**Kick-off: level gauge for fuel tanks**

Builders of generator sets and site machines need to see how much diesel or petrol is in a tank without wiring or opening it. We will design a mechanical tank level gauge that mounts on the tank's top and is read there. Plan for 20,000 a year.

**The tank.** It has a 31 mm round opening in a flat face, with four 1/4 inch screws on a 51.5 mm circle. Whatever hangs in the tank must go in through that opening, ready assembled. The tank is 900 mm deep inside, and the nearest baffle stands 400 mm from the opening's centre. Nothing may touch either.

**Above the tank.** Keep within 60 x 60 mm and 15 mm of height, because a cover plate closes over it.

**Reading.**
- Follow at least 550 mm of level change.
- Show sixteenths of that range, with marks at least 3 mm apart from centre to centre.
- Stay within 5% of the range, whether the tank is filling or emptying.

**Safety and service.**
- No electrical supply.
- No fuel or vapour may escape at 0.68 bar in the tank, even with the indicator broken or removed.
- The indicator must be replaceable on site while the tank stays closed.

**Duty.**
- Permanent contact with fuel and vapour below, rain and sun above, -30 to 60 °C.
- Engine vibration of 1 g at the tank's top, at any frequency that the gauge may respond to.
- Fitters will turn the gauge over in their hands, so whatever moves inside the tank will fall freely from one end of its travel to the other. That must not damage it.
- The tank tops are thin sheet: no more than 150 g in all.

Processes, materials and suppliers are open.

# The design

**A long travel through a small hole**

The opening is 31 mm, the level moves at least 550 mm, and only 15 mm is free above the tank. A rod that rises with its float is out at once. A float sliding on a vertical stem, turning a twisted strip, would fit the hole. But to read down to 790 mm its stem must be that long, against 467 mm for a pivot at mid-depth. The bending moment of a hanging tube's own mass grows with length squared, so the root would see 2.9 times as much in vibration. I choose a float on a swinging arm.

The pivot lies 467 mm below the tank face, and the float's outer face 350 mm from the pivot. The float's centre is then at 333.5 mm, and an arc of 75° each way gives 2 x 333.5 x sin 75° = 644 mm of travel. An arc of 120° would keep half the lever at its ends instead of a quarter, but the same arm would read only 578 mm. I take the longer range; whether its weak ends overcome the friction is still to be worked out.

The float is 27 mm across, 2 mm clear all round in the opening, and 33 mm long. In closed-cell nitrile foam of 0.17 g/cm³ it weighs 3.1 g. It displaces about 18.6 cm³, which in petrol lifts 13.8 g, or 4,600 g mm about the pivot. Float, 3 mm aluminium rod, cap and washer weigh about 2,500 g mm, so the lift is 1.8 times the need. A steel rod would raise the need to about 4,750 g mm, more than the float lifts in petrol.

**Getting the reading out of a closed tank**

What remains is (4,600 - 2,500) g mm, or 21 N mm with the arm level and 5 N mm at the ends. After a step-up of 1.8 that is about 2.9 N mm at the drive shaft. A seal dragging by only 2 N on a 3 mm shaft would stall it, and a worn seal leaks. So nothing moving passes through the head. The shaft carries a ring magnet in a blind well, and a second magnet in the pointer follows it through 2 mm of solid aluminium. The magnets' faces stand just under 5 mm apart.

The head is die-cast A380, which suits the volume and lets the field through. One machining set-up faces the flange and gasket groove, sizes the bores and taps the dial's threads. A 2 mm nitrile gasket sits in a 1.5 mm groove, so the flange lands on metal with the rubber squeezed by a quarter. At 0.68 bar the well's end sees 0.75 x 0.068 x (4.5/2)² = 0.26 MPa. The thinnest wall, 1.8 mm over the groove, sees about 5 MPa even if I treat the whole 36.8 mm disc as that thin.

The dial is a white polycarbonate back and a clear polycarbonate cover, welded ultrasonically round the pointer. Two M2.5 screws hold it, outside the gasket. A key beside one ear lets it go on one way only. Silicone on the pointer's pin damps it.

**From 150° to 270°**

Driven one to one, the sixteenths at half full would lie 2.0 mm apart at the scale's 16.5 mm radius. A crown gear cut for 18 teeth and a pinion of 10 turn 150° into 270° and open them to 3.6 mm. The ticks follow the sine of the arm's angle, so they show level and not angle, and half full is where they stand closest.

The crown gear is 0.5 mm stainless strip with its teeth turned up in a progressive die. It carries 12 of the 18 teeth, enough for the 150° swing. The pinion is pressed and sintered stainless, all one outline. A stamped gear in a moulded housing won't hold a fine mesh, so I leave 5 to 6° of backlash at the pinion, and the teeth stay free with the crown 0.25 mm too near.

The crown sits on a turned stainless stud, which holds the rod and runs in a nickel silver bearing with 0.05 mm of play. The acetal housing takes the bearing, surrounds the gears and grips the tube. Its mould opens along the stud, and a slide cores the tube's socket. A reamed collar in it centres the shaft, and an acetal bush does so at the top.

The spindle has 0.5 mm of end play. The PA6 magnet holder may grow by an estimated 0.25 mm in hot vapour, and with less play than that it would jam between well and bush.

**Hanging it all from the lid**

The tube is drawn 6061-T6, 10.5 x 1 mm, and weighs 35 g. In steel it would weigh 103 g and put the gauge over 150 g. It slips into the head's boss with retaining compound, and the boss's lip is crimped on it. The neck that the crimp leaves has a section modulus of 59 mm³. If 1 g builds up 25-fold at resonance I estimate 4 N m there, or 67 MPa. I keep holes away from that place.

At the lower end, ribs in the housing grip the tube 0.1 mm tight. A grooved pin locks the two, tight in the tube but clear in the plastic, and it stands where the ribs only guide, so the press fit does not stretch its hole.

Two lugs on the housing stop the rod. I take 0.45 N m for the arm falling through its whole arc, about 40 N where it strikes. The rod bends at 450/2.65 = 170 MPa, under its yield of about 276. The empty stop has a 3 mm root radius and a pad behind it.

**Putting it together**

Press the bearing into the housing, hold the pinion in its window and slide the shaft into it. Add tube, lock pin, bush and magnet holder. Build the arm separately: the cap is crimped on the rod, float and washer slide on, the rod is pinched behind them, and stud and crown gear are staked. The stud then goes through the bearing, and its end is rolled over a washer. The arm can mesh at any tooth, because the zero comes afterwards: a jig holds the arm at half full while the drive magnet is turned to its mark, glued and staked. The head goes on in the same jig and is crimped. The dial comes last, with its own magnet set to the pointer, so any dial fits any gauge. Magnets, lock pin, washers and screws are bought.

**Against the memo**

- Opening and screws: met. Four 6.5 mm holes on 51.5 mm take the screws. The float is the largest piece to pass, at 27 mm; the 30 mm spigot centres the head.
- Tank room: met. The lowest point is 808 mm down, of 900, and the reach 352 mm, of 400.
- Above the tank: met, 53.9 x 45.5 mm and 11.6 mm high, within 60 x 60 x 15.
- Range: met, 644 mm. The lowest 110 mm or so of the tank and the top 145 mm go unread.
- Marks: met. The closest stand 3.6 mm apart at their outer ends and 3.2 mm at their inner ends, from centre to centre.
- Accuracy within 5%: to be tested. With all plays taken up I estimate 10° of lost motion at the pointer, which at half full is 5% of level between filling and emptying, or 2.5% each way. With the crown gear 0.24 mm too far from the pinion I estimate 13°, or 3.3% each way. Friction and magnet lag add to it. The halves hold only with the zero in mid-play, so the jig must first find both ends of the shaft's play and hold it midway.
- No supply, and dial replaceable with the tank closed: met.
- Tightness at 0.68 bar: the walls have ample strength for the pressure, 5 MPa against a yield of about 160, dial on or off. The squeezed gasket's push on them must still be added; gasket and castings to be leak-tested.
- Fuel, weather and -30 to 60 °C: to be tested.
- Vibration: to be tested. Smooth 6061-T6 endures about 97 MPa, but the notch effect of the crimped neck must be worked out first; it may call for a thicker tube.
- Falling arm: to be tested. The full stop is the weaker one. I estimate 58 MPa beside the housing's window, against a yield of about 65. That is too close for an estimate, so the wall there must be thickened.
- Mass: estimated at 108 g, to be weighed.
- 20,000 a year: the processes suit it; not costed.

Other weak spots are mine too. With every tolerance at its near limit the gears can bind. Until the sum of those tolerances is cut to the 0.25 mm that the teeth allow, every finished gauge must be checked at empty, half and full. Little more than 1 mm of metal stands outside each bolt hole. The half-full mark sits 27° round from the dial's ear, so the scale looks skewed on the flange.

design.py (build123d, millimetres) builds the pieces and their assembly, and ends with product, the parts list, where each made piece names the folder of its shop programs.

FILE: design.py
"""Swing-arm tank level gauge: a float turns a shaft through a crown gear, and a magnet turns the pointer through the closed head."""
from math import acos, asin, cos, degrees, pi, radians, sin, tan

from build123d import *


# Heights and depths along the gauge count from the flange's gasket face
PIVOT_DEPTH = 467
ARM_LENGTH = 350  # pivot to the float's outer face
ARC = 150  # swing of the arm from empty to full
LIFT = 51.4
DRAFT, CAST_DRAFT, CAST_R = 1, 3, 0.5
CRIMP, CRIMP_L = 0.2, 2  # a ring die closes a sleeve and necks what is in it: depth, and run-out to each side

# Head
BOLT_CIRCLE, BOLT_HOLE = 51.5, 6.5  # small four-bolt gauge flange, for 1/4 inch cap screws
FLANGE_W, FLANGE_BOW, FLANGE_T, FLANGE_R = 45.5, 53, 5, 3.5
RIM_OD, RIM_ID, RIM_H, RIM_GAP = 44.4, 40.4, 5, 9.5
SCREW_SPAN, POST_W, POST_H, POST_BLEND = 47.5, 6, 2, 1
SCREW_D, SCREW_L, SCREW_HEAD_D, SCREW_HEAD_H = 2.5, 8, 5, 2.1  # ISO 7045 M2.5 x 8, tightened to 0.1 N m
WAVE_WASHER = (6, 2.7, 0.5)  # DIN 137 M2.5, keeps the screw tight as the ear creeps
BOSS_D, BOSS_L = 17, 21
LIP_D, LIP_L, JAWS, JAW_MARK = 12.5, 2, 6, 0.6  # the lip is crimped all round on the tube, and each jaw scallops its edge
DIAL_FLOOR = 3.3
SPIGOT_D, SPIGOT_WALL, SPIGOT_H = 30, 2, 3  # centres the head in the tank's opening
WELL_D, WELL_WALL = 9, 2  # blind well of the drive magnet
SEAT_D, SEAT_DEPTH, SEAT_LEAD = 10.6, 9.9, 0.2  # the drawn tube slips in, and retaining compound fills the play
GASKET_OD, GASKET_ID, GASKET_T = 36.8, 29.4, 2  # sheet held to +-0.2
GROOVE_D, GROOVE_DEPTH = 41.6, 1.5  # the flange lands on the tank with the gasket squeezed by a quarter, the thinnest by a sixth

# Tube and drive
TUBE_D, TUBE_WALL = 10.5, 1
SHAFT_D, SHAFT_FLAT, FLAT_L, SHAFT_CHAMFER = 3, 2.2, 5.5, 0.3  # round where it runs, with a flat at each end
BUSH_D, BUSH_L, BUSH_BORE, BUSH_FLANGE_D, BUSH_FLANGE_T = 8.3, 5, 3.2, 10.4, 1.5  # slips into the tube; the head's seat clamps its flange
FUNNEL_D = 5  # leads the shaft into the bush and into the housing's collar
HOLDER_D, HOLDER_SOCKET, HOLDER_PLAY = 6.5, 6, 0.15  # epoxy fills the play, and the flat takes the torque
TRAP_D, TRAP_L = 5, 1.5  # the socket's mouth widens to a trap that keeps spare epoxy off the bush
SHAFT_SPARE, SPINDLE_PLAY = 1, 0.5  # the socket takes up the cut lengths; the magnets lift the spindle by its play, which leaves the holder room to swell
PEG_D, PEG_CORE, DOME_D, DOME_H = 3.8, 1.5, 5.6, 0.8  # the hollow peg vents the socket; it is hot-staked over the drive magnet, to a dome that pivots on the well's floor
DRIVE_MAGNET, DIAL_MAGNET = (8, 4, 3), (10, 5, 3)  # outside, bore, thickness

# Gears: 150 degrees of the arm give 270 of the pointer
MODULE, PINION_TEETH, CROWN_TEETH, PRESSURE_ANGLE, SHIFT = 0.8, 10, 18, 20, 0.3
RATIO = CROWN_TEETH / PINION_TEETH
PINION_OD, PINION_L, PINION_AT = 9.8, 5.5, 5.4  # its near face lies so far from the pivot
PINION_PLAY, PINION_LEAD = 0.06, 0.3  # retaining compound fills the play, and the flat takes the torque
BACKLASH = 0.1  # off each tooth of the pinion
PAD_GAP, COLLAR_GAP = SPINDLE_PLAY, 0.5  # free at each end of the pinion
CROWN_R = 7.8  # its teeth stand wholly outside the pitch circle and miss the pinion's tips, so that the mesh runs free when dry
CROWN_T, CROWN_H, CROWN_WEB_R, CROWN_PLAY, CROWN_Z = 0.5, 3.3, 6.6, 0.1, -7  # the mesh still runs free with the teeth 0.25 nearer the pinion
SECTOR_TEETH, TOOTH_W, TOOTH_TIP, TOOTH_FLANK = 12, 1.6, 0.55, 25  # they leave the pinion 5 to 6 degrees of backlash
TOOTH_TAPER = (TOOTH_W - TOOTH_TIP) / 2 / tan(radians(TOOTH_FLANK))
TOOTH_ANGLES = [(k - (SECTOR_TEETH - 1) / 2) * 360 / CROWN_TEETH for k in range(SECTOR_TEETH)]

# Gear housing, about the pivot: the tube lies toward -x, the stud along z
WALL = 1.4
SHROUD_D, SHROUD_FLATS, SHROUD_EDGE, SHROUD_TOP, SKIRT_Z = 25, 22, -1.5, 2.5, -5.5
SOCKET_D, SOCKET_MOUTH, SOCKET_END = 13.6, 37, 14
SOCKET_BORE, SOCKET_FLOOR, COLLAR_D, COLLAR_BORE = 11, 15.5, 6.4, 3.1  # the reamed collar is the shaft's lower bearing
RIBS, RIB_W, RIB_BORE = 8, 2.8, 10.4  # they grip the tube
GUIDE_BORE, GUIDE_L = 10.6, 8  # from the mouth to behind the pin they only guide it, so that the pin's hole is not stretched
LOCK_AT, LOCK_HOLE = 33, 2.2  # a pin, tight in the tube and clear in the socket's underside, locks the two
LOCK_D, LOCK_L, LOCK_OVER, LOCK_TIP, LOCK_HEAD_D, LOCK_HEAD_H = 2, 4, 2.15, 0.6, 3.5, 1.2  # ISO 8746 2 x 4
HOOD, HOOD_TOP = [(-20, 3.6), (-14.5, 6.7), (-10.5, 7.8), (-6.5, 8.3), (0, 3)], 3  # the collar round the pinion: x, half width
WINDOW = [(-SOCKET_END, 5.4), (-10.5, 6.4), (-7, 6.8), (-2.5, 3.5)]
HUB_D, HUB_BORE, HUB_Z, HUB_TOP, HUB_CONE = 8.4, 5.2, -4, 6, 0.3
STOP_T, STOP_W, STOP_BACK, STOP_Z = 2, 7, 9, -11
STOP_R, STOP_PAD = 3, [(10, 6), (11.8, 2)]  # where the falling arm strikes its lug: root radius, and the pad inside the wall (x, half width)
WEBS, WEB_T, WEB_Z = (-70, 0, 70), 1, -2.5  # they brace the hub under the dome

# Pivot and arm
BEARING_D, BEARING_TOP = 5.26, 8.2  # knurled where it sits in the hub
BEARING_BORE, BEARING_LEAD, BEARING_FLANGE_D, BEARING_FLANGE_T = 3.5, 0.15, 6.8, 0.9
JOURNAL_D, TENON_D, THRUST_D, STUD_HEAD_D, STUD_HEAD_H, END_PLAY = 3.45, 2.6, 4.4, 7, 5.2, 0.1
GEAR_SEAT_D, GEAR_SEAT_FLAT, GEAR_SEAT_H, BURR = 5.6, 5.1, 1, 0.3  # its flat keys the crown gear, and its rim is staked over it
RIVET_D, RIVET_HOLE, RIVET_L = 4, 1.6, 1.5  # so much of the hollow tenon is rolled over the washer
STUD_WASHER = (6, 2.7, 0.5)  # ISO 7089 M2.5
ROD_D, ROD_CHAMFER, CAP_D, CAP_H, CAP_EDGE = 3, 0.3, 7, 1.3, 0.4
ROD_Z, ROD_TAIL, PUNCH_R, DENT = -10, 3.5, 1.5, 0.4  # a ball punch dents the thin end of the stud's head into the rod
CAP_SHANK, CAP_BORE, CAP_L, CAP_GRIP = 4.2, 3.1, 6.5, 5.5  # the rod bottoms in the cap
FLOAT_D, FLOAT_L, FLOAT_EDGE, FLOAT_BORE = 27, 33, 0.8, 3.1
FLOAT_WASHER = (7, 3.2, 0.5)  # ISO 7089 M3
PINCH_W, PINCH_T, PINCH_L = 4, 2, 2.5  # the rod is pinched flat behind the washer

# Dial
COVER_D, COVER_H, COVER_WALL, COVER_TOP, BEZEL_W, BEZEL_H = 40, 4.3, 1.2, 1.5, 1.5, 0.3
EAR_W, EAR_T, EAR_HOLE, KEY_W, KEY_REACH, EAR_PLAY = 6.4, 2, 2.9, 4, 22.5, 0.4
BACK_D, BACK_ID, BACK_T, BACK_Z = 39.6, 35.2, 1.3, 3.5
TONGUE_H, TONGUE_PLAY, LUG_W = 1, 0.15, 2  # the tongue centres the cover, and a lug in its notch sets the scale to the ears
RIDGE_W, RIDGE_H = 0.6, 0.3  # melts into the weld
PIN_D, PIN_TIP, PIN_PLAY, POINTER_CLEAR = 1.5, 0.55, 0.3, 0.3  # the pointer runs on the rounded tip; silicone of 300 000 cSt in the play damps it
TICKS, TICK_R, TICK_DEPTH, LONG_TICK, SHORT_TICK = 17, 16.5, 0.3, (3.5, 0.9), (2, 0.6)  # sixteenths of the level, long at the quarters
SCALE_MID = 27  # half-full tick, clockwise from the keyed ear, so that the pointer reads the arm's level
POINTER_HUB, POINTER_H, POINTER_T = 12.4, 4, 1
POINTER_TIP, POINTER_TAIL = (16, 2), (9, 5)  # length, width
POCKET_D, POINTER_POST = 10.2, 4.6

# Places that follow from the sizes
EAR_Z = FLANGE_T + POST_H
LEDGE = EAR_Z - RIDGE_H - BACK_Z
POINTER_Z = BACK_Z + BACK_T + POINTER_CLEAR
TUBE_TOP = SEAT_DEPTH + BUSH_FLANGE_T
TUBE_L = PIVOT_DEPTH - SOCKET_FLOOR - TUBE_TOP
LOCK_Z = LOCK_AT - SOCKET_FLOOR
COLLAR_END = PINION_AT + PINION_L + COLLAR_GAP
HOLDER_Z = SPINDLE_PLAY - SEAT_DEPTH
HOLDER_L = DIAL_FLOOR - WELL_WALL - DOME_H - DRIVE_MAGNET[2] - HOLDER_Z
SHAFT_L = PIVOT_DEPTH - PINION_AT + HOLDER_Z + HOLDER_SOCKET - SHAFT_SPARE
TOP_FLAT_L = HOLDER_SOCKET - TRAP_L  # it ends in the trap, above the bush
BEARING_Z = HUB_Z - BEARING_FLANGE_T
TENON_Z = BEARING_TOP + STUD_WASHER[2]
STUD_Z = CROWN_Z - STUD_HEAD_H
PUNCH_Z = STUD_Z + DENT - PUNCH_R
BULGE_R = PUNCH_R + ROD_Z - ROD_D / 2 - STUD_Z
WASHER_AT = ARM_LENGTH - FLOAT_L - FLOAT_WASHER[2]
ROD_L = ROD_TAIL + ARM_LENGTH - CAP_L + CAP_GRIP
UP = (Align.CENTER, Align.CENTER, Align.MIN)


def edges_at(builder, z):
    """The whole circles at a height."""
    return builder.edges().filter_by(lambda edge: edge.is_closed and abs(edge.center().Z - z) < 0.01)


def symmetric(half):
    """An outline about the x axis, from its corners (x, half width)."""
    with BuildSketch() as outline:
        Polygon(*[(x, -y) for x, y in half], *reversed(half), align=None)
    return outline.sketch


def drafted(plan, parting, bottom, top, taper=DRAFT):
    """A prism that narrows both ways from the parting."""
    with BuildPart() as prism:
        for end in (top, bottom):
            with BuildSketch(Plane.XY.offset(parting)):
                add(plan)
            extrude(amount=end - parting, taper=taper)
    return prism.part


def d_section(diameter, across, play=0):
    """A round with a flat toward +x, grown by the play of what sits on it."""
    with BuildSketch() as section:
        Circle((diameter + play) / 2)
        split(bisect_by=Plane.YZ.offset(across - diameter / 2 + play / 2), keep=Keep.BOTTOM)
    return section.sketch


def neck(diameter, z):
    """The ring by which a crimp at z narrows a round face: taken from an outside, added to a bore."""
    r = diameter / 2
    with BuildPart() as ring:
        with BuildSketch(Plane.XZ):
            with BuildLine():
                ThreePointArc((r, z - CRIMP_L), (r - CRIMP, z), (r, z + CRIMP_L))
                Polyline((r, z + CRIMP_L), (r + CRIMP, z + CRIMP_L), (r + CRIMP, z - CRIMP_L), (r, z - CRIMP_L))
            make_face()
        revolve(axis=Axis.Z)
    return ring.part


def make_casting():
    """The head without its holes."""
    half, bow = FLANGE_W / 2, FLANGE_BOW / 2
    with BuildPart() as head:
        with BuildSketch() as flange:
            with BuildLine():
                for s in (1, -1):
                    Line((s * half, -s * half), (s * half, s * half))
                    ThreePointArc((s * half, s * half), (0, s * bow), (-s * half, s * half))
            make_face()
            fillet(flange.vertices(), FLANGE_R)
        extrude(amount=EAR_Z, taper=CAST_DRAFT / 2)
        # The screw posts are flush with the flange's sides, and blend into its face
        with BuildSketch(Plane.XZ) as beside:
            with Locations([(s * (POST_W + FLANGE_W) / 2, FLANGE_T + FLANGE_T / 2) for s in (1, -1)]):
                Trapezoid(FLANGE_W, FLANGE_T, 90 + CAST_DRAFT)
            fillet(beside.vertices(), POST_BLEND)
        extrude(amount=FLANGE_BOW, both=True, mode=Mode.SUBTRACT)
        fillet(head.edges().filter_by(lambda edge: edge.center().Z > FLANGE_T - 0.01 and edge.center().length > RIM_ID / 2), CAST_R)
        with Locations((0, 0, FLANGE_T)):
            Cylinder((RIM_ID + RIM_OD) / 4, POST_H, align=UP, mode=Mode.SUBTRACT)
        # Dial rim: four arcs, open at the bolts and notched for the dial's ears
        slope, top = tan(radians(CAST_DRAFT)), FLANGE_T + RIM_H
        with BuildSketch(Plane.XZ):
            with Locations((RIM_ID / 2, FLANGE_T)):
                Trapezoid((RIM_OD - RIM_ID) / 2, RIM_H, 90 - CAST_DRAFT, align=Align.MIN)
        revolve(axis=Axis.Z)
        with BuildSketch(Plane.XY.offset(top)):
            with PolarLocations(RIM_ID / 2, 4, 45):
                Rectangle(RIM_GAP, RIM_GAP)
        extrude(amount=-RIM_H, taper=CAST_DRAFT, mode=Mode.SUBTRACT)
        with BuildSketch(Plane.XY.offset(top)):
            for key, side in ((KEY_W, 1), (0, -1)):
                with Locations((key / 2, side * RIM_ID / 2)):
                    Rectangle(EAR_W + key + 2 * EAR_PLAY, RIM_GAP)
        extrude(amount=EAR_Z - top, taper=CAST_DRAFT, mode=Mode.SUBTRACT)
        # The dial's sunk floor
        with Locations((0, 0, DIAL_FLOOR)):
            Cone(RIM_ID / 2 - (FLANGE_T - DIAL_FLOOR) * slope, RIM_ID / 2, FLANGE_T - DIAL_FLOOR, align=UP, mode=Mode.SUBTRACT)
        fillet(edges_at(head, DIAL_FLOOR), CAST_R)
        # Tube boss with its lip, and the spigot
        with BuildSketch(Plane.XZ) as boss:
            Polygon((0, 0), (0, -BOSS_L - LIP_L), (LIP_D / 2 - LIP_L * slope, -BOSS_L - LIP_L), (LIP_D / 2, -BOSS_L),
                    (BOSS_D / 2 - BOSS_L * slope / 2, -BOSS_L), (BOSS_D / 2, 0), align=None)
            fillet(boss.vertices().group_by(Axis.X)[-2], 1)
            r = SPIGOT_D / 2
            Polygon((r - SPIGOT_WALL, 0), (r - SPIGOT_WALL + SPIGOT_H * slope, -SPIGOT_H), (r, -SPIGOT_H), (r, 0), align=None)
        revolve(axis=Axis.Z)
        fillet(edges_at(head, 0).sort_by(SortBy.RADIUS)[:2], 2 * CAST_R)
    return head.part


def make_head(crimped=True):
    with BuildPart() as head:
        add(make_casting())
        with Locations(Plane.XY.offset(-BOSS_L - LIP_L)):
            Cylinder(WELL_D / 2, BOSS_L + LIP_L + DIAL_FLOOR - WELL_WALL, align=UP, mode=Mode.SUBTRACT)
            Cylinder(SEAT_D / 2, BOSS_L + LIP_L - SEAT_DEPTH, align=UP, mode=Mode.SUBTRACT)
            Cone(SEAT_D / 2 + SEAT_LEAD, SEAT_D / 2, SEAT_LEAD, align=UP, mode=Mode.SUBTRACT)
        add(make_ring(GROOVE_D, SPIGOT_D, GROOVE_DEPTH), mode=Mode.SUBTRACT)
        with PolarLocations(BOLT_CIRCLE / 2, 4, 45):
            Cylinder(BOLT_HOLE / 2, FLANGE_T, align=UP, mode=Mode.SUBTRACT)
        with PolarLocations(SCREW_SPAN / 2, 2, 90):
            Cylinder(SCREW_D / 2, EAR_Z, align=UP, mode=Mode.SUBTRACT)
        if crimped:
            add(neck(TUBE_D, -BOSS_L - LIP_L))
            add(neck(LIP_D - SEAT_D + TUBE_D, -BOSS_L - LIP_L), mode=Mode.SUBTRACT)
            split(bisect_by=Plane.XY.offset(-BOSS_L - LIP_L))
            with Locations((0, 0, -BOSS_L - LIP_L - JAW_MARK)), PolarLocations(LIP_D / 2, JAWS):
                Sphere(2 * JAW_MARK, mode=Mode.SUBTRACT)
    return head.part


def make_ring(outside, bore, height, edge=0):
    with BuildPart() as ring:
        with BuildSketch():
            Circle(outside / 2)
            Circle(bore / 2, mode=Mode.SUBTRACT)
        extrude(amount=height)
        if edge:
            fillet(ring.edges().filter_by(GeomType.CIRCLE), edge)
    return ring.part


def make_gasket():
    return make_ring(GASKET_OD, GASKET_ID, GASKET_T)


def make_tube(crimped=True):
    bore, lip = TUBE_D - 2 * TUBE_WALL, TUBE_TOP + TUBE_L - BOSS_L - LIP_L
    with BuildPart() as tube:
        add(make_ring(TUBE_D, bore, TUBE_L))
        with Locations(Plane.XZ.offset(TUBE_D / 2) * Pos(0, LOCK_Z)):
            Hole(LOCK_D / 2, 2 * TUBE_WALL)
        if crimped:
            add(neck(bore, lip))
            add(neck(TUBE_D, lip), mode=Mode.SUBTRACT)
    return tube.part


def make_shaft():
    with BuildPart() as shaft:
        Cylinder(SHAFT_D / 2, SHAFT_L, align=UP)
        chamfer(shaft.edges().filter_by(GeomType.CIRCLE), SHAFT_CHAMFER)
        with Locations([(SHAFT_FLAT, 0, z) for z in (0, SHAFT_L - TOP_FLAT_L)]):
            Box(SHAFT_D, SHAFT_D, FLAT_L, align=UP, mode=Mode.SUBTRACT)
    return shaft.part


def make_bush():
    with BuildPart() as bush:
        Cylinder(BUSH_FLANGE_D / 2, BUSH_FLANGE_T, align=UP)
        with BuildSketch():
            Circle(BUSH_D / 2)
        extrude(amount=-BUSH_L, taper=DRAFT)
        chamfer(bush.edges().group_by(Axis.Z)[0], 0.3)
        with Locations(Pos(0, 0, -BUSH_L) * Rot(X=180)):
            CounterSinkHole(BUSH_BORE / 2, FUNNEL_D / 2, counter_sink_angle=90)
    return bush.part


def make_holder(staked=True):
    top = HOLDER_L + DRIVE_MAGNET[2]
    with BuildPart() as dome:
        with BuildSketch(Plane.XZ):
            with BuildLine():
                Polyline((PEG_CORE / 2, top + DOME_H), (PEG_CORE / 2, top), (DOME_D / 2, top))
                TangentArc((PEG_CORE / 2, top + DOME_H), (DOME_D / 2, top), tangent=(1, 0))
            make_face()
        revolve(axis=Axis.Z)
    spare = dome.part.volume / (pi / 4 * (PEG_D**2 - PEG_CORE**2))  # length of peg that fills the dome
    with BuildPart() as holder:
        with BuildSketch():
            Circle(HOLDER_D / 2)
        extrude(amount=HOLDER_L, taper=DRAFT)
        Cylinder(PEG_D / 2, top if staked else top + spare, align=UP)
        if staked:
            add(dome.part)
        extrude(d_section(SHAFT_D, SHAFT_FLAT, HOLDER_PLAY), amount=HOLDER_SOCKET, mode=Mode.SUBTRACT)
        Cone(TRAP_D / 2, (SHAFT_D + HOLDER_PLAY) / 2, TRAP_L, align=UP, mode=Mode.SUBTRACT)
        Hole(PEG_CORE / 2)
    return holder.part


def make_pinion():
    alpha, pitch = radians(PRESSURE_ANGLE), MODULE * PINION_TEETH / 2
    base, root, tip = pitch * cos(alpha), pitch - (1.25 - SHIFT) * MODULE, PINION_OD / 2

    def flank(r, side):
        """A point of the involute at radius r."""
        roll = acos(min(base / r, 1))
        half = (pi / 2 + 2 * SHIFT * tan(alpha) - BACKLASH / MODULE) / PINION_TEETH + tan(alpha) - alpha - tan(roll) + roll
        return r * cos(half), side * r * sin(half)

    with BuildPart() as pinion:
        with BuildSketch() as tooth:
            with BuildLine():
                for side in (1, -1):
                    Line((0, 0), flank(base, side))
                    ThreePointArc(flank(base, side), flank((base + tip) / 2, side), flank(tip, side))
                Line(flank(tip, 1), flank(tip, -1))
            make_face()
            with PolarLocations(0, PINION_TEETH):
                add(tooth.sketch)
            Circle(root)
            fillet(tooth.vertices().filter_by(lambda v: Vector(v).length < root + 0.01), 0.3 * MODULE)
            add(d_section(SHAFT_D, SHAFT_FLAT, PINION_PLAY), mode=Mode.SUBTRACT)
        extrude(amount=PINION_L)
        chamfer(pinion.faces().sort_by(Axis.Z)[-1].inner_wires().edges(), PINION_LEAD)
    return pinion.part


def make_crown():
    """A sector of a crown wheel: teeth turned up from a flat web."""
    out = CROWN_R + CROWN_T / 2
    with BuildPart() as tooth:
        with BuildSketch(Plane.XZ) as side:
            Polygon((0, 0), (out, 0), (out, CROWN_H), (out - CROWN_T, CROWN_H), (out - CROWN_T, CROWN_T), (0, CROWN_T), align=None)
            fillet(side.vertices().sort_by_distance((out, 0))[0], 2 * CROWN_T)
            fillet(side.vertices().sort_by_distance((out - CROWN_T, CROWN_T))[0], CROWN_T)
        extrude(amount=TOOTH_W / 2, both=True)
        with BuildSketch(Plane.YZ):
            add(symmetric([(0, TOOTH_W / 2), (CROWN_H - TOOTH_TAPER, TOOTH_W / 2), (CROWN_H, TOOTH_TIP / 2)]), rotation=90)
        extrude(amount=2 * CROWN_R, mode=Mode.INTERSECT)
    with BuildPart() as crown:
        Cylinder(CROWN_WEB_R, CROWN_T, align=UP)
        with Locations([Rot(Z=angle) for angle in TOOTH_ANGLES]):
            add(tooth.part)
        with BuildSketch():
            add(d_section(GEAR_SEAT_D, GEAR_SEAT_FLAT, CROWN_PLAY), rotation=-90)
        extrude(amount=CROWN_T, mode=Mode.SUBTRACT)
    return crown.part


def window():
    """The opening over the pinion."""
    return drafted(symmetric(WINDOW), 0, -SOCKET_D / 2, SOCKET_D / 2, -DRAFT)


def shroud(inset=0):
    """The domed gear shroud with its two flats; with an inset, the room under it."""
    r, edge, top = SHROUD_D / 2 - inset, SHROUD_EDGE - inset * 0.6, SHROUD_TOP - inset
    taper = -DRAFT if inset else DRAFT
    foot = r - (edge - SKIRT_Z) * tan(radians(taper))
    with BuildPart() as body:
        with BuildSketch(Plane.XZ):
            with BuildLine():
                Polyline((HUB_D / 2 - 1, top), (0, top), (0, SKIRT_Z), (foot, SKIRT_Z), (r, edge))
                RadiusArc((r, edge), (HUB_D / 2 - 1, top), -SHROUD_D + inset)
            make_face()
        revolve(axis=Axis.Z)
        with BuildSketch(Plane.YZ):
            w = SHROUD_FLATS / 2 - inset
            add(symmetric([(SKIRT_Z, w + foot - r), (edge, w), (top, w - 0.1)]), rotation=90)
        extrude(amount=SHROUD_D, both=True, mode=Mode.INTERSECT)
    return body.part


def webs():
    with BuildPart() as braces:
        with BuildSketch(Plane.XY.offset(SHROUD_TOP)):
            with Locations([Rot(Z=angle) for angle in WEBS]):
                Rectangle(SHROUD_D / 2, WEB_T + 0.2, align=(Align.MIN, Align.CENTER))
        extrude(amount=WEB_Z - SHROUD_TOP, taper=DRAFT)
    return braces.part

def stops():
    """Two lugs under skirt and socket stop the rod at empty and at full."""
    far, half_arc = 2 * SOCKET_END, radians(ARC / 2)
    apex = (ROD_D / 2 - (SKIRT_Z - ROD_Z) * tan(radians(DRAFT))) / sin(half_arc)
    side = apex - far / tan(half_arc)
    with BuildPart() as swept:  # by the rod
        with BuildSketch(Plane.XY.offset(SKIRT_Z)):
            Polygon((0, apex), (-far, side), (0, -far), (far, side), align=None)
        extrude(amount=STOP_Z - SKIRT_Z, taper=-DRAFT)
        fillet(swept.edges().group_by(Axis.Z)[-1].sort_by_distance((SHROUD_D / 2, 0, SKIRT_Z))[0], STOP_R)
    with BuildPart() as lugs:
        with BuildSketch(Plane.XY.offset(SKIRT_Z)):
            Circle(SHROUD_D / 2 - 0.1)
            Circle(SHROUD_D / 2 - WALL + 0.1, mode=Mode.SUBTRACT)
            split(bisect_by=Plane.YZ)
            with Locations((-SOCKET_END - STOP_T / 2 - 0.1, 0)):
                Rectangle(STOP_T, STOP_W)
            split(bisect_by=Plane.XZ.offset(-STOP_BACK))
        extrude(amount=STOP_Z - SKIRT_Z, taper=DRAFT)
        # A pad backs the empty stop, and runs up the inside of the skirt to the dome
        with BuildSketch(Plane.XY.offset(SHROUD_EDGE)):
            add(symmetric(STOP_PAD))
        extrude(amount=STOP_Z - SHROUD_EDGE, taper=DRAFT)
        add(swept.part, mode=Mode.SUBTRACT)
    return lugs.part


def make_housing(collar_bore=COLLAR_BORE):
    with BuildPart() as housing:
        add(shroud())
        add(drafted(symmetric(HOOD), SHROUD_EDGE, SKIRT_Z, HOOD_TOP))
        with BuildSketch(Plane.YZ.offset(-SOCKET_MOUTH)):
            Circle(SOCKET_D / 2)
        extrude(amount=SOCKET_MOUTH - SOCKET_END)
        fillet(housing.edges().group_by(Axis.X)[0], 0.5)
        add(shroud(WALL) - webs(), mode=Mode.SUBTRACT)
        add(stops())
        add(window(), mode=Mode.SUBTRACT)
        # Hub, and the pad and collar between which the pinion runs
        with BuildSketch(Plane.XZ):
            r, slope = HUB_D / 2, tan(radians(DRAFT))
            Polygon((0, HUB_Z), (r + HUB_Z * slope, HUB_Z), (r, 0), (r, SHROUD_TOP), (r - HUB_CONE, HUB_TOP), (0, HUB_TOP), align=None)
        revolve(axis=Axis.Z)
        with BuildSketch(Plane.YZ.offset(PAD_GAP - PINION_AT)):
            Circle(SHAFT_D / 2 + 0.5)
        extrude(amount=PINION_AT - HUB_BORE / 2)
        with BuildSketch(Plane.YZ.offset(-SOCKET_FLOOR)):
            Circle(COLLAR_D / 2)
        extrude(amount=SOCKET_FLOOR - COLLAR_END)
        Hole(HUB_BORE / 2)
        # Socket bore with its ribs and their lead-in
        mouth, depth = Plane.YZ.offset(-SOCKET_MOUTH), SOCKET_MOUTH - SOCKET_FLOOR
        with BuildSketch(mouth):
            Circle(SOCKET_BORE / 2)
        extrude(amount=depth, taper=DRAFT / 2, mode=Mode.SUBTRACT)
        with BuildSketch(mouth.offset(1)):
            with PolarLocations(SOCKET_BORE / 2, RIBS):
                Rectangle(1, RIB_W)
        extrude(amount=depth - 1)
        with Locations(mouth):
            Cylinder(RIB_BORE / 2, depth, align=UP, mode=Mode.SUBTRACT)
            Cylinder(GUIDE_BORE / 2, GUIDE_L, align=UP, mode=Mode.SUBTRACT)
            Cone(SOCKET_BORE / 2 + 0.2, GUIDE_BORE / 2, 2, align=UP, mode=Mode.SUBTRACT)
        with Locations(mouth.offset(GUIDE_L)):
            Cone(GUIDE_BORE / 2, RIB_BORE / 2, 1, align=UP, mode=Mode.SUBTRACT)
        with Locations(Pos(-SOCKET_FLOOR, 0, 0) * Rot(Y=-90)):
            CounterSinkHole(collar_bore / 2, FUNNEL_D / 2, SOCKET_FLOOR - COLLAR_END, counter_sink_angle=90)
        with Locations((-LOCK_AT, 0, -SOCKET_D / 2)):
            Hole(LOCK_HOLE / 2, SOCKET_D / 2)
    return housing.part


def make_lock_pin():
    with BuildPart() as pin:
        with BuildSketch():
            Circle(LOCK_D / 2)
            for side in (-17, 17):  # a ridge stands up on both sides of each groove
                with PolarLocations(LOCK_OVER / 2 - 0.07 * LOCK_D, 3, start_angle=side - 90):
                    Circle(0.07 * LOCK_D)
            with PolarLocations(LOCK_D / 2, 3, start_angle=-90):
                Rectangle(0.2 * LOCK_D, 0.2 * LOCK_D, rotation=45, mode=Mode.SUBTRACT)
        extrude(amount=LOCK_TIP - LOCK_L)
        with Locations((0, 0, -LOCK_L)):
            Cone(0.38 * LOCK_D, 0.49 * LOCK_D, LOCK_TIP, align=UP)
        with BuildSketch(Plane.XZ):
            with BuildLine():
                TangentArc((0, LOCK_HEAD_H), (LOCK_HEAD_D / 2, 0), tangent=(1, 0))
                Polyline((LOCK_HEAD_D / 2, 0), (0, 0), (0, LOCK_HEAD_H))
            make_face()
        revolve(axis=Axis.Z)
    return pin.part


def make_bearing():
    with BuildPart() as bearing:
        Cylinder(BEARING_FLANGE_D / 2, BEARING_FLANGE_T, align=UP)
        Cylinder(BEARING_D / 2, BEARING_TOP - BEARING_Z, align=UP)
        chamfer(bearing.edges().group_by(Axis.Z)[-1], 0.2)
        Hole(BEARING_BORE / 2)
        chamfer(edges_at(bearing, 0).sort_by(SortBy.RADIUS)[0], BEARING_LEAD)
    return bearing.part


def make_stud(staked=True):
    """Its head is dented into the rod, its seat is staked over the crown gear, and its hollow tenon is rolled over the washer."""
    top = TENON_Z if staked else TENON_Z + RIVET_L
    with BuildPart() as stud:
        with Locations((0, 0, STUD_Z)):
            for diameter, end in ((STUD_HEAD_D, CROWN_Z), (THRUST_D, BEARING_Z - END_PLAY), (JOURNAL_D, BEARING_TOP), (TENON_D, top)):
                Cylinder(diameter / 2, end - STUD_Z, align=UP)
        with BuildSketch(Plane.XY.offset(CROWN_Z)):
            add(d_section(GEAR_SEAT_D, GEAR_SEAT_FLAT), rotation=90)
        extrude(amount=CROWN_T if staked else GEAR_SEAT_H)
        with Locations(Plane.XZ.shift_origin((0, 0, ROD_Z))):
            Hole(ROD_D / 2)
        with Locations((0, 0, TENON_Z)):
            Cylinder(RIVET_HOLE / 2, RIVET_L, align=UP, mode=Mode.SUBTRACT)
            Cone(RIVET_HOLE / 2, 0, 0.3 * RIVET_HOLE, rotation=(180, 0, 0), align=UP, mode=Mode.SUBTRACT)
        if staked:
            with BuildSketch(Plane.XY.offset(CROWN_Z + CROWN_T)):
                add(d_section(GEAR_SEAT_D, GEAR_SEAT_FLAT, 2 * BURR), rotation=90)
            extrude(amount=BURR)
            with BuildSketch(Plane.XZ):
                with Locations(((RIVET_D + RIVET_HOLE) / 4, TENON_Z)):
                    Circle((RIVET_D - RIVET_HOLE) / 4)
                split(bisect_by=Plane.ZX.offset(TENON_Z))
            revolve(axis=Axis.Z)
            with Locations((0, 0, PUNCH_Z)):
                Sphere(BULGE_R)
                Sphere(PUNCH_R, mode=Mode.SUBTRACT)
            split(bisect_by=Plane.XY.offset(STUD_Z))
    return stud.part


def make_rod(staked=True):
    """Plain wire until it is fitted: the cap necks it, the stud dents it, and a pinch holds the float's washer."""
    with BuildPart() as rod:
        Cylinder(ROD_D / 2, ROD_L, align=UP)
        chamfer(rod.edges().filter_by(GeomType.CIRCLE), ROD_CHAMFER)
        if staked:
            add(neck(ROD_D, ROD_L - CAP_GRIP + CRIMP_L), mode=Mode.SUBTRACT)
            with Locations((0, PUNCH_Z - ROD_Z, ROD_TAIL)):
                Sphere(BULGE_R, mode=Mode.SUBTRACT)
            pinch = Plane.XY.offset(ROD_TAIL + WASHER_AT - PINCH_L)
            with Locations(pinch):
                Cylinder(ROD_D, PINCH_L, align=UP, mode=Mode.SUBTRACT)
            with BuildSketch(pinch):
                SlotOverall(PINCH_W, PINCH_T)
            extrude(amount=PINCH_L)
    return rod.part


def make_cap(crimped=True):
    """A hollow button, crimped on the rod's end before the float is slid over it."""
    with BuildPart() as cap:
        with Locations((0, 0, CAP_L)):
            Cylinder(CAP_D / 2, CAP_H, align=UP)
        fillet(cap.edges().filter_by(GeomType.CIRCLE), CAP_EDGE)
        Cylinder(CAP_SHANK / 2, CAP_L, align=UP)
        Cylinder(CAP_BORE / 2, CAP_GRIP, align=UP, mode=Mode.SUBTRACT)
        if crimped:
            add(neck(ROD_D, CRIMP_L))
            add(neck(CAP_SHANK - CAP_BORE + ROD_D, CRIMP_L), mode=Mode.SUBTRACT)
    return cap.part


def make_float():
    with BuildSketch() as waist:
        Circle(FLOAT_D / 2)
    with BuildPart() as body:
        add(drafted(waist.sketch, FLOAT_L / 2, 0, FLOAT_L, DRAFT / 2))
        ends = body.edges().filter_by(GeomType.CIRCLE).group_by(Axis.Z)
        fillet(ends[0] + ends[-1], FLOAT_EDGE)
        with Locations((0, 0, FLOAT_L)):
            CounterBoreHole(FLOAT_BORE / 2, CAP_SHANK / 2 + 0.05, CAP_L + 1)
    return body.part


def make_back():
    """The dial's white cup, with the scale sunk in its floor and the pointer's pin."""
    with BuildPart() as back:
        with BuildSketch(Plane.XY.offset(LEDGE)):
            Circle(BACK_D / 2)
        extrude(amount=-LEDGE, taper=DRAFT)
        with Locations((0, 0, LEDGE)):
            Cylinder(COVER_D / 2 - COVER_WALL - TONGUE_PLAY, TONGUE_H, align=UP)
        with BuildSketch(Plane.XY.offset(LEDGE + TONGUE_H)):
            Circle(BACK_ID / 2)
        extrude(amount=BACK_T - LEDGE - TONGUE_H, taper=DRAFT, mode=Mode.SUBTRACT)
        fillet(edges_at(back, BACK_T), BACK_T / 3)
        with Locations((0, BACK_ID / 2, LEDGE)):
            Box(LUG_W + TONGUE_PLAY, BACK_D - BACK_ID, TONGUE_H, align=UP, mode=Mode.SUBTRACT)
        with BuildSketch(Plane.XY.offset(BACK_T)):
            for k in range(TICKS):
                lift = degrees(asin((2 * k / (TICKS - 1) - 1) * sin(radians(ARC / 2))))  # the level goes with the sine of the arm's angle
                with PolarLocations(TICK_R, 1, 90 - SCALE_MID - lift * RATIO):
                    Rectangle(*(SHORT_TICK if k % 4 else LONG_TICK), align=(Align.MAX, Align.CENTER))
        extrude(amount=-TICK_DEPTH, mode=Mode.SUBTRACT)
        with Locations((0, 0, BACK_T)):
            Cylinder(PIN_D / 2, POINTER_CLEAR + POINTER_H - POINTER_T, align=UP)
        fillet(back.edges().group_by(Axis.Z)[-1], PIN_TIP)
        fillet(edges_at(back, BACK_T).sort_by(SortBy.RADIUS)[0], POINTER_CLEAR)
        with BuildSketch(Plane.XZ):
            with Locations((BACK_D / 2 - RIDGE_W / 2 - TONGUE_PLAY, LEDGE)):
                Trapezoid(RIDGE_W, RIDGE_H, 50, align=(Align.CENTER, Align.MIN))
        revolve(axis=Axis.Z)
    return back.part


def make_pointer():
    """The blade points along +x; the hub under it holds the dial magnet."""
    (tip, tip_w), (tail, tail_w), under = POINTER_TIP, POINTER_TAIL, POINTER_H - POINTER_T
    with BuildPart() as pointer:
        with BuildSketch(Plane.XY.offset(under)):
            Circle(POINTER_HUB / 2)
            add(symmetric([(-tail, tail_w / 2), (tip, tip_w / 2)]))
        extrude(amount=POINTER_T)
        with BuildSketch(Plane.XY.offset(under)):
            Circle(POINTER_HUB / 2)
            Circle(POCKET_D / 2, mode=Mode.SUBTRACT)
            Circle(POINTER_POST / 2)
            Circle((PIN_D + PIN_PLAY) / 2, mode=Mode.SUBTRACT)
        extrude(amount=-under)
    return pointer.part


def make_cover():
    with BuildPart() as cover:
        with BuildSketch():
            Circle(COVER_D / 2)
        extrude(amount=COVER_H, taper=DRAFT)
        fillet(cover.edges().group_by(Axis.Z)[-1], 0.5)
        # A low bezel ring round the window
        with BuildSketch(Plane.XY.offset(COVER_H)):
            Circle(COVER_D / 2 - COVER_WALL)
            Circle(COVER_D / 2 - COVER_WALL - BEZEL_W, mode=Mode.SUBTRACT)
        extrude(amount=BEZEL_H, taper=20)
        # Two ears; a key beside one lets the dial go on one way only
        with BuildSketch():
            SlotCenterToCenter(SCREW_SPAN, EAR_W, rotation=90)
            with PolarLocations(SCREW_SPAN / 2, 2, 90):
                Circle(EAR_HOLE / 2, mode=Mode.SUBTRACT)
        extrude(amount=EAR_T)
        with BuildSketch():
            with Locations((EAR_W / 2, 0)):
                Rectangle(KEY_W, KEY_REACH, align=Align.MIN)
        extrude(amount=COVER_H - COVER_TOP)
        with BuildSketch():
            Circle(COVER_D / 2 - COVER_WALL)
        extrude(amount=COVER_H - COVER_TOP, taper=DRAFT, mode=Mode.SUBTRACT)
        fillet(edges_at(cover, COVER_H - COVER_TOP), COVER_WALL / 3)
        with Locations((0, COVER_D / 2 - COVER_WALL)):
            Box(LUG_W, LUG_W, COVER_H - COVER_TOP, align=UP)
    return cover.part


def make_screw():
    with BuildPart() as screw:
        Cylinder(SCREW_HEAD_D / 2, SCREW_HEAD_H, align=UP)
        fillet(screw.edges().group_by(Axis.Z)[-1], SCREW_HEAD_H / 2)
        with Locations((0, 0, -SCREW_L)):
            Cylinder(SCREW_D / 2, SCREW_L, align=UP)
        with BuildSketch(Plane.XY.offset(SCREW_HEAD_H)):
            Rectangle(SCREW_D, 0.7)
            Rectangle(0.7, SCREW_D)
        extrude(amount=-SCREW_HEAD_H / 2, mode=Mode.SUBTRACT)
    return screw.part


if __name__ == "__main__":
    AXIS_Z = (SCREW_SPAN + EAR_W) / 2
    PIVOT = (0, PIVOT_DEPTH, AXIS_Z)
    gauge = Pos(0, 0, AXIS_Z) * Rot(X=90)  # z runs from the tank to the dial
    drive = gauge * Rot(Z=90 - LIFT * RATIO)
    hand = drive * Rot(Z=-SCALE_MID)
    pivot = Pos(PIVOT) * Rot(Z=90)
    swing = pivot * Rot(Z=-LIFT)
    arm = swing * Pos(0, 0, ROD_Z) * Rot(X=90)  # z runs out along the rod
    screw, wave = make_screw(), make_ring(*WAVE_WASHER)
    ears = [gauge * Pos(0, y, EAR_Z + EAR_T) for y in (SCREW_SPAN / 2, -SCREW_SPAN / 2)]
    assembly = Compound(children=[
        gauge * make_head(),  # Head-1
        gauge * Pos(0, 0, GROOVE_DEPTH - GASKET_T) * make_gasket(),  # Gasket-1
        gauge * Pos(0, 0, -TUBE_TOP - TUBE_L) * make_tube(),  # Tube-1
        gauge * Pos(0, 0, -TUBE_TOP) * make_bush(),  # Shaft bush-1
        drive * Pos(0, 0, PINION_AT - PIVOT_DEPTH) * make_shaft(),  # Drive shaft-1
        drive * Pos(0, 0, HOLDER_Z) * make_holder(),  # Magnet holder-1
        hand * Pos(0, 0, HOLDER_Z + HOLDER_L) * make_ring(*DRIVE_MAGNET, 0.2),  # Drive magnet-1
        drive * Pos(0, 0, PINION_AT - PIVOT_DEPTH) * make_pinion(),  # Pinion-1
        pivot * make_housing(),  # Gear housing-1
        pivot * Pos(-LOCK_AT, 0, -SOCKET_D / 2) * Rot(X=180) * make_lock_pin(),  # Lock pin-1
        pivot * Pos(0, 0, BEARING_Z) * make_bearing(),  # Pivot bearing-1
        swing * make_stud(),  # Cross stud-1
        swing * Pos(0, 0, CROWN_Z) * Rot(Z=180) * make_crown(),  # Crown gear-1
        pivot * Pos(0, 0, BEARING_TOP) * make_ring(*STUD_WASHER),  # Stud washer-1
        arm * Pos(0, 0, -ROD_TAIL) * make_rod(),  # Float rod-1
        arm * Pos(0, 0, ARM_LENGTH - CAP_L) * make_cap(),  # Float cap-1
        arm * Pos(0, 0, ARM_LENGTH - FLOAT_L) * make_float(),  # Float-1
        arm * Pos(0, 0, WASHER_AT) * make_ring(*FLOAT_WASHER),  # Float washer-1
        gauge * Pos(0, 0, BACK_Z) * make_back(),  # Dial back-1
        hand * Pos(0, 0, POINTER_Z) * make_ring(*DIAL_MAGNET, 0.2),  # Dial magnet-1
        hand * Pos(0, 0, POINTER_Z) * make_pointer(),  # Pointer-1
        gauge * Pos(0, 0, EAR_Z) * make_cover(),  # Dial cover-1
        *[ear * wave for ear in ears],  # Wave washer
        *[ear * Pos(0, 0, WAVE_WASHER[2]) * screw for ear in ears],  # Dial screw
    ])

    EMPTY, FULL = -ARC / 2 - LIFT, ARC / 2 - LIFT
    along_rod = [-cos(radians(LIFT)), sin(radians(LIFT)), 0]  # from the float to the pivot
    dial_side, tank_side = [0, -1, 0], [0, 1, 0]
    product = {
        "name": "Float-arm tank level gauge with magnetic dial",
        "yearly": 20000,
        "pieces": {
            "Head": {"folder": "head", "material": "aluminium A380", "finish": "cast aluminium", "set": True},
            "Gasket": {"folder": "gasket", "material": "rubber NBR", "finish": "black rubber"},
            "Tube": {"folder": "tube", "material": "aluminium 6061-T6", "finish": "aluminium", "set": True},
            "Shaft bush": {"folder": "bush", "material": "acetal (POM)", "finish": "white plastic"},
            "Drive shaft": {"folder": "shaft", "material": "aluminium 6061-T6", "finish": "aluminium"},
            "Magnet holder": {"folder": "holder", "material": "PA6", "finish": "white plastic", "set": True},
            "Drive magnet": {"bought": "ring magnet 8 x 4 x 3, magnetised across, neodymium", "material": "neodymium magnet", "finish": "nickel", "grams": 0.85},
            "Pinion": {"folder": "pinion", "material": "sintered stainless steel", "finish": "stainless steel"},
            "Gear housing": {"folder": "housing", "material": "acetal (POM)", "finish": "black plastic"},
            "Lock pin": {"bought": "grooved pin 2 x 4, round head, stainless, ISO 8746", "material": "stainless steel 303", "finish": "stainless steel", "grams": 0.15},
            "Pivot bearing": {"folder": "bearing", "material": "nickel silver", "finish": "nickel"},
            "Cross stud": {"folder": "stud", "material": "stainless steel 304", "finish": "stainless steel", "set": True},
            "Crown gear": {"folder": "crown", "material": "stainless steel 304", "finish": "stainless steel"},
            "Stud washer": {"bought": "ISO7089 M2.5", "material": "stainless steel 304", "finish": "stainless steel"},
            "Float rod": {"folder": "rod", "material": "aluminium 6061-T6", "finish": "#666860 anodised", "set": True},
            "Float cap": {"folder": "cap", "material": "stainless steel 304", "finish": "stainless steel", "set": True},
            "Float": {"folder": "float", "material": "foam", "finish": "black plastic"},  # hard closed-cell nitrile foam of 0.17 g/cm3
            "Float washer": {"bought": "ISO7089 M3", "material": "stainless steel 304", "finish": "stainless steel"},
            "Dial back": {"folder": "back", "material": "PC", "finish": "white plastic"},
            "Dial magnet": {"bought": "ring magnet 10 x 5 x 3, magnetised across, neodymium", "material": "neodymium magnet", "finish": "nickel", "grams": 1.33},
            "Pointer": {"folder": "pointer", "material": "ABS", "finish": "#303436 plastic"},
            "Dial cover": {"folder": "cover", "material": "PC", "finish": "clear"},
            "Wave washer": {"bought": "DIN137 M2.5", "material": "stainless spring steel 301", "finish": "stainless steel"},
            "Dial screw": {"bought": "ISO7045 M2.5x8", "material": "stainless steel 304", "finish": "stainless steel"},
        },
        "bodies": {
            "frame": ["Head-1"],
            "arm": ["Cross stud-1", "Crown gear-1", "Stud washer-1", "Float rod-1", "Float cap-1", "Float-1", "Float washer-1"],
            "drive": ["Drive shaft-1", "Pinion-1", "Magnet holder-1", "Drive magnet-1", "Dial magnet-1", "Pointer-1"],  # the pointer has its own pin and only follows the shaft
        },
        "joins": [
            ["Gasket-1", "Head-1", "press"],  # it is stretched over the spigot
            ["Tube-1", "Head-1", "glue"], ["Head-1", "Tube-1", "crimp"],
            ["Gear housing-1", "Tube-1", "press"], ["Lock pin-1", "Tube-1", "press"],
            ["Pivot bearing-1", "Gear housing-1", "press"], ["Pinion-1", "Drive shaft-1", "glue"],
            ["Dial cover-1", "Dial back-1", "weld"],  # ultrasonic: drawn before the ridge melts and lets the back up by its height
            ["Magnet holder-1", "Drive shaft-1", "glue"], ["Dial magnet-1", "Pointer-1", "glue"],
            ["Drive magnet-1", "Magnet holder-1", "glue"], ["Magnet holder-1", "Drive magnet-1", "stake"],
            ["Dial magnet-1", "Drive magnet-1", "magnet"],  # they don't touch: the field turns one with the other through the head's wall
            ["Cross stud-1", "Crown gear-1", "stake"], ["Cross stud-1", "Stud washer-1", "stake"], ["Cross stud-1", "Float rod-1", "stake"],
            ["Float cap-1", "Float rod-1", "crimp"], ["Float rod-1", "Float washer-1", "stake"],
        ],
        "joints": [
            {"name": "level", "type": "hinge", "on": "frame", "moves": "arm", "at": PIVOT, "axis": [0, 0, -1], "range": [EMPTY, FULL], "holds_by": "load"},
            {"name": "pointer", "type": "hinge", "on": "frame", "moves": "drive", "at": [0, 0, AXIS_Z], "axis": tank_side},
        ],
        "stops": [{"joint": "level", "at": end, "between": ["Float rod-1", "Gear housing-1"]} for end in (EMPTY, FULL)],
        "couples": [{"follows": "pointer", "drive": "level", "ratio": RATIO, "between": ["Pinion-1", "Crown gear-1"]}],

        "order": [
            {"put": ["Gear housing-1"]},
            {"put": ["Pivot bearing-1"], "from": [0, 0, -1], "travel": 25},
            {"put": ["Pinion-1"], "from": [0, 0, 1], "travel": 20},  # a nest in the window holds it
            {"put": ["Drive shaft-1"], "from": dial_side, "travel": 40},  # through the collar's funnel, and into the pinion up to the flat's shoulder
            {"put": ["Tube-1"], "from": dial_side, "travel": SHAFT_L},
            {"put": ["Lock pin-1"], "from": [0, 0, -1], "travel": 10},  # the tube is drilled through the socket's hole and blown out first
            {"put": ["Shaft bush-1"], "from": dial_side, "travel": 20},
            {"put": ["Magnet holder-1"], "from": dial_side, "travel": 15},  # with epoxy paste in its socket; a ring weight keeps it on the bush, and the pinion on its pad, until that has set
            {"group": "float arm", "steps": [
                {"put": ["Float rod-1"]},
                {"put": ["Float cap-1"], "from": [-v for v in along_rod], "travel": 15},
                {"put": ["Float-1"], "from": along_rod, "travel": ROD_L + CAP_L},
                {"put": ["Float washer-1"], "from": along_rod, "travel": ROD_L},  # it slides freely; the rod is then pinched behind it
                {"put": ["Cross stud-1"], "from": along_rod, "travel": 15},
                {"put": ["Crown gear-1"], "from": [0, 0, 1], "travel": 25}]},
            {"put": ["@float arm"], "from": [0, 0, -1], "travel": 30},  # any tooth of the pinion will do
            {"put": ["Stud washer-1"], "from": [0, 0, 1], "travel": 10},
            # The zero is set here, after the gears: a jig holds the arm at half full, and its master magnet turns the ring
            # on its round peg until the poles lie at the half-full tick. The ring is glued and staked so.
            {"put": ["Drive magnet-1"], "from": dial_side, "travel": 10},
            {"group": "head", "steps": [{"put": ["Head-1"]}, {"put": ["Gasket-1"], "from": tank_side, "travel": 30}]},
            {"put": ["@head"], "from": dial_side, "travel": 35},  # slid on by hand, located by its bolt holes in the same jig, and crimped
            {"group": "dial", "steps": [
                {"put": ["Pointer-1"]},
                {"put": ["Dial magnet-1"], "from": tank_side, "travel": 10},  # a nest holds the blade, and its master magnet turns the ring's north to the tip as the glue sets
                {"put": ["Dial back-1"], "from": tank_side, "travel": 10},  # with a drop of silicone on its pin
                {"put": ["Dial cover-1"], "from": dial_side, "travel": 10}]},
            {"put": ["@dial"], "from": dial_side, "travel": 15},
            {"put": ["Wave washer-1", "Wave washer-2"], "from": dial_side, "travel": 8},
            {"put": ["Dial screw-1", "Dial screw-2"], "from": dial_side, "travel": 12},
        ],
        "show": [{"move": {"level": EMPTY}, "seconds": 2.2}, {"move": {"level": FULL}, "seconds": 3}, {"move": {"level": 0}, "seconds": 0.8}],
        "stands": False,
        "mounted": ["Head-1"],
        "spec": {
            "mates": [["Head-1", "PCD 51.5"]],
            "loads": [{"in": "Head-1", "bar": 0.68}, {"joint": "level", "newton_metres": 0.45}],  # tank pressure; the arm falling through its whole arc onto the stop
            "work": [{"drive": "level", "by": "fluid", "out": "pointer", "travel": ARC * RATIO}],
        },
    }
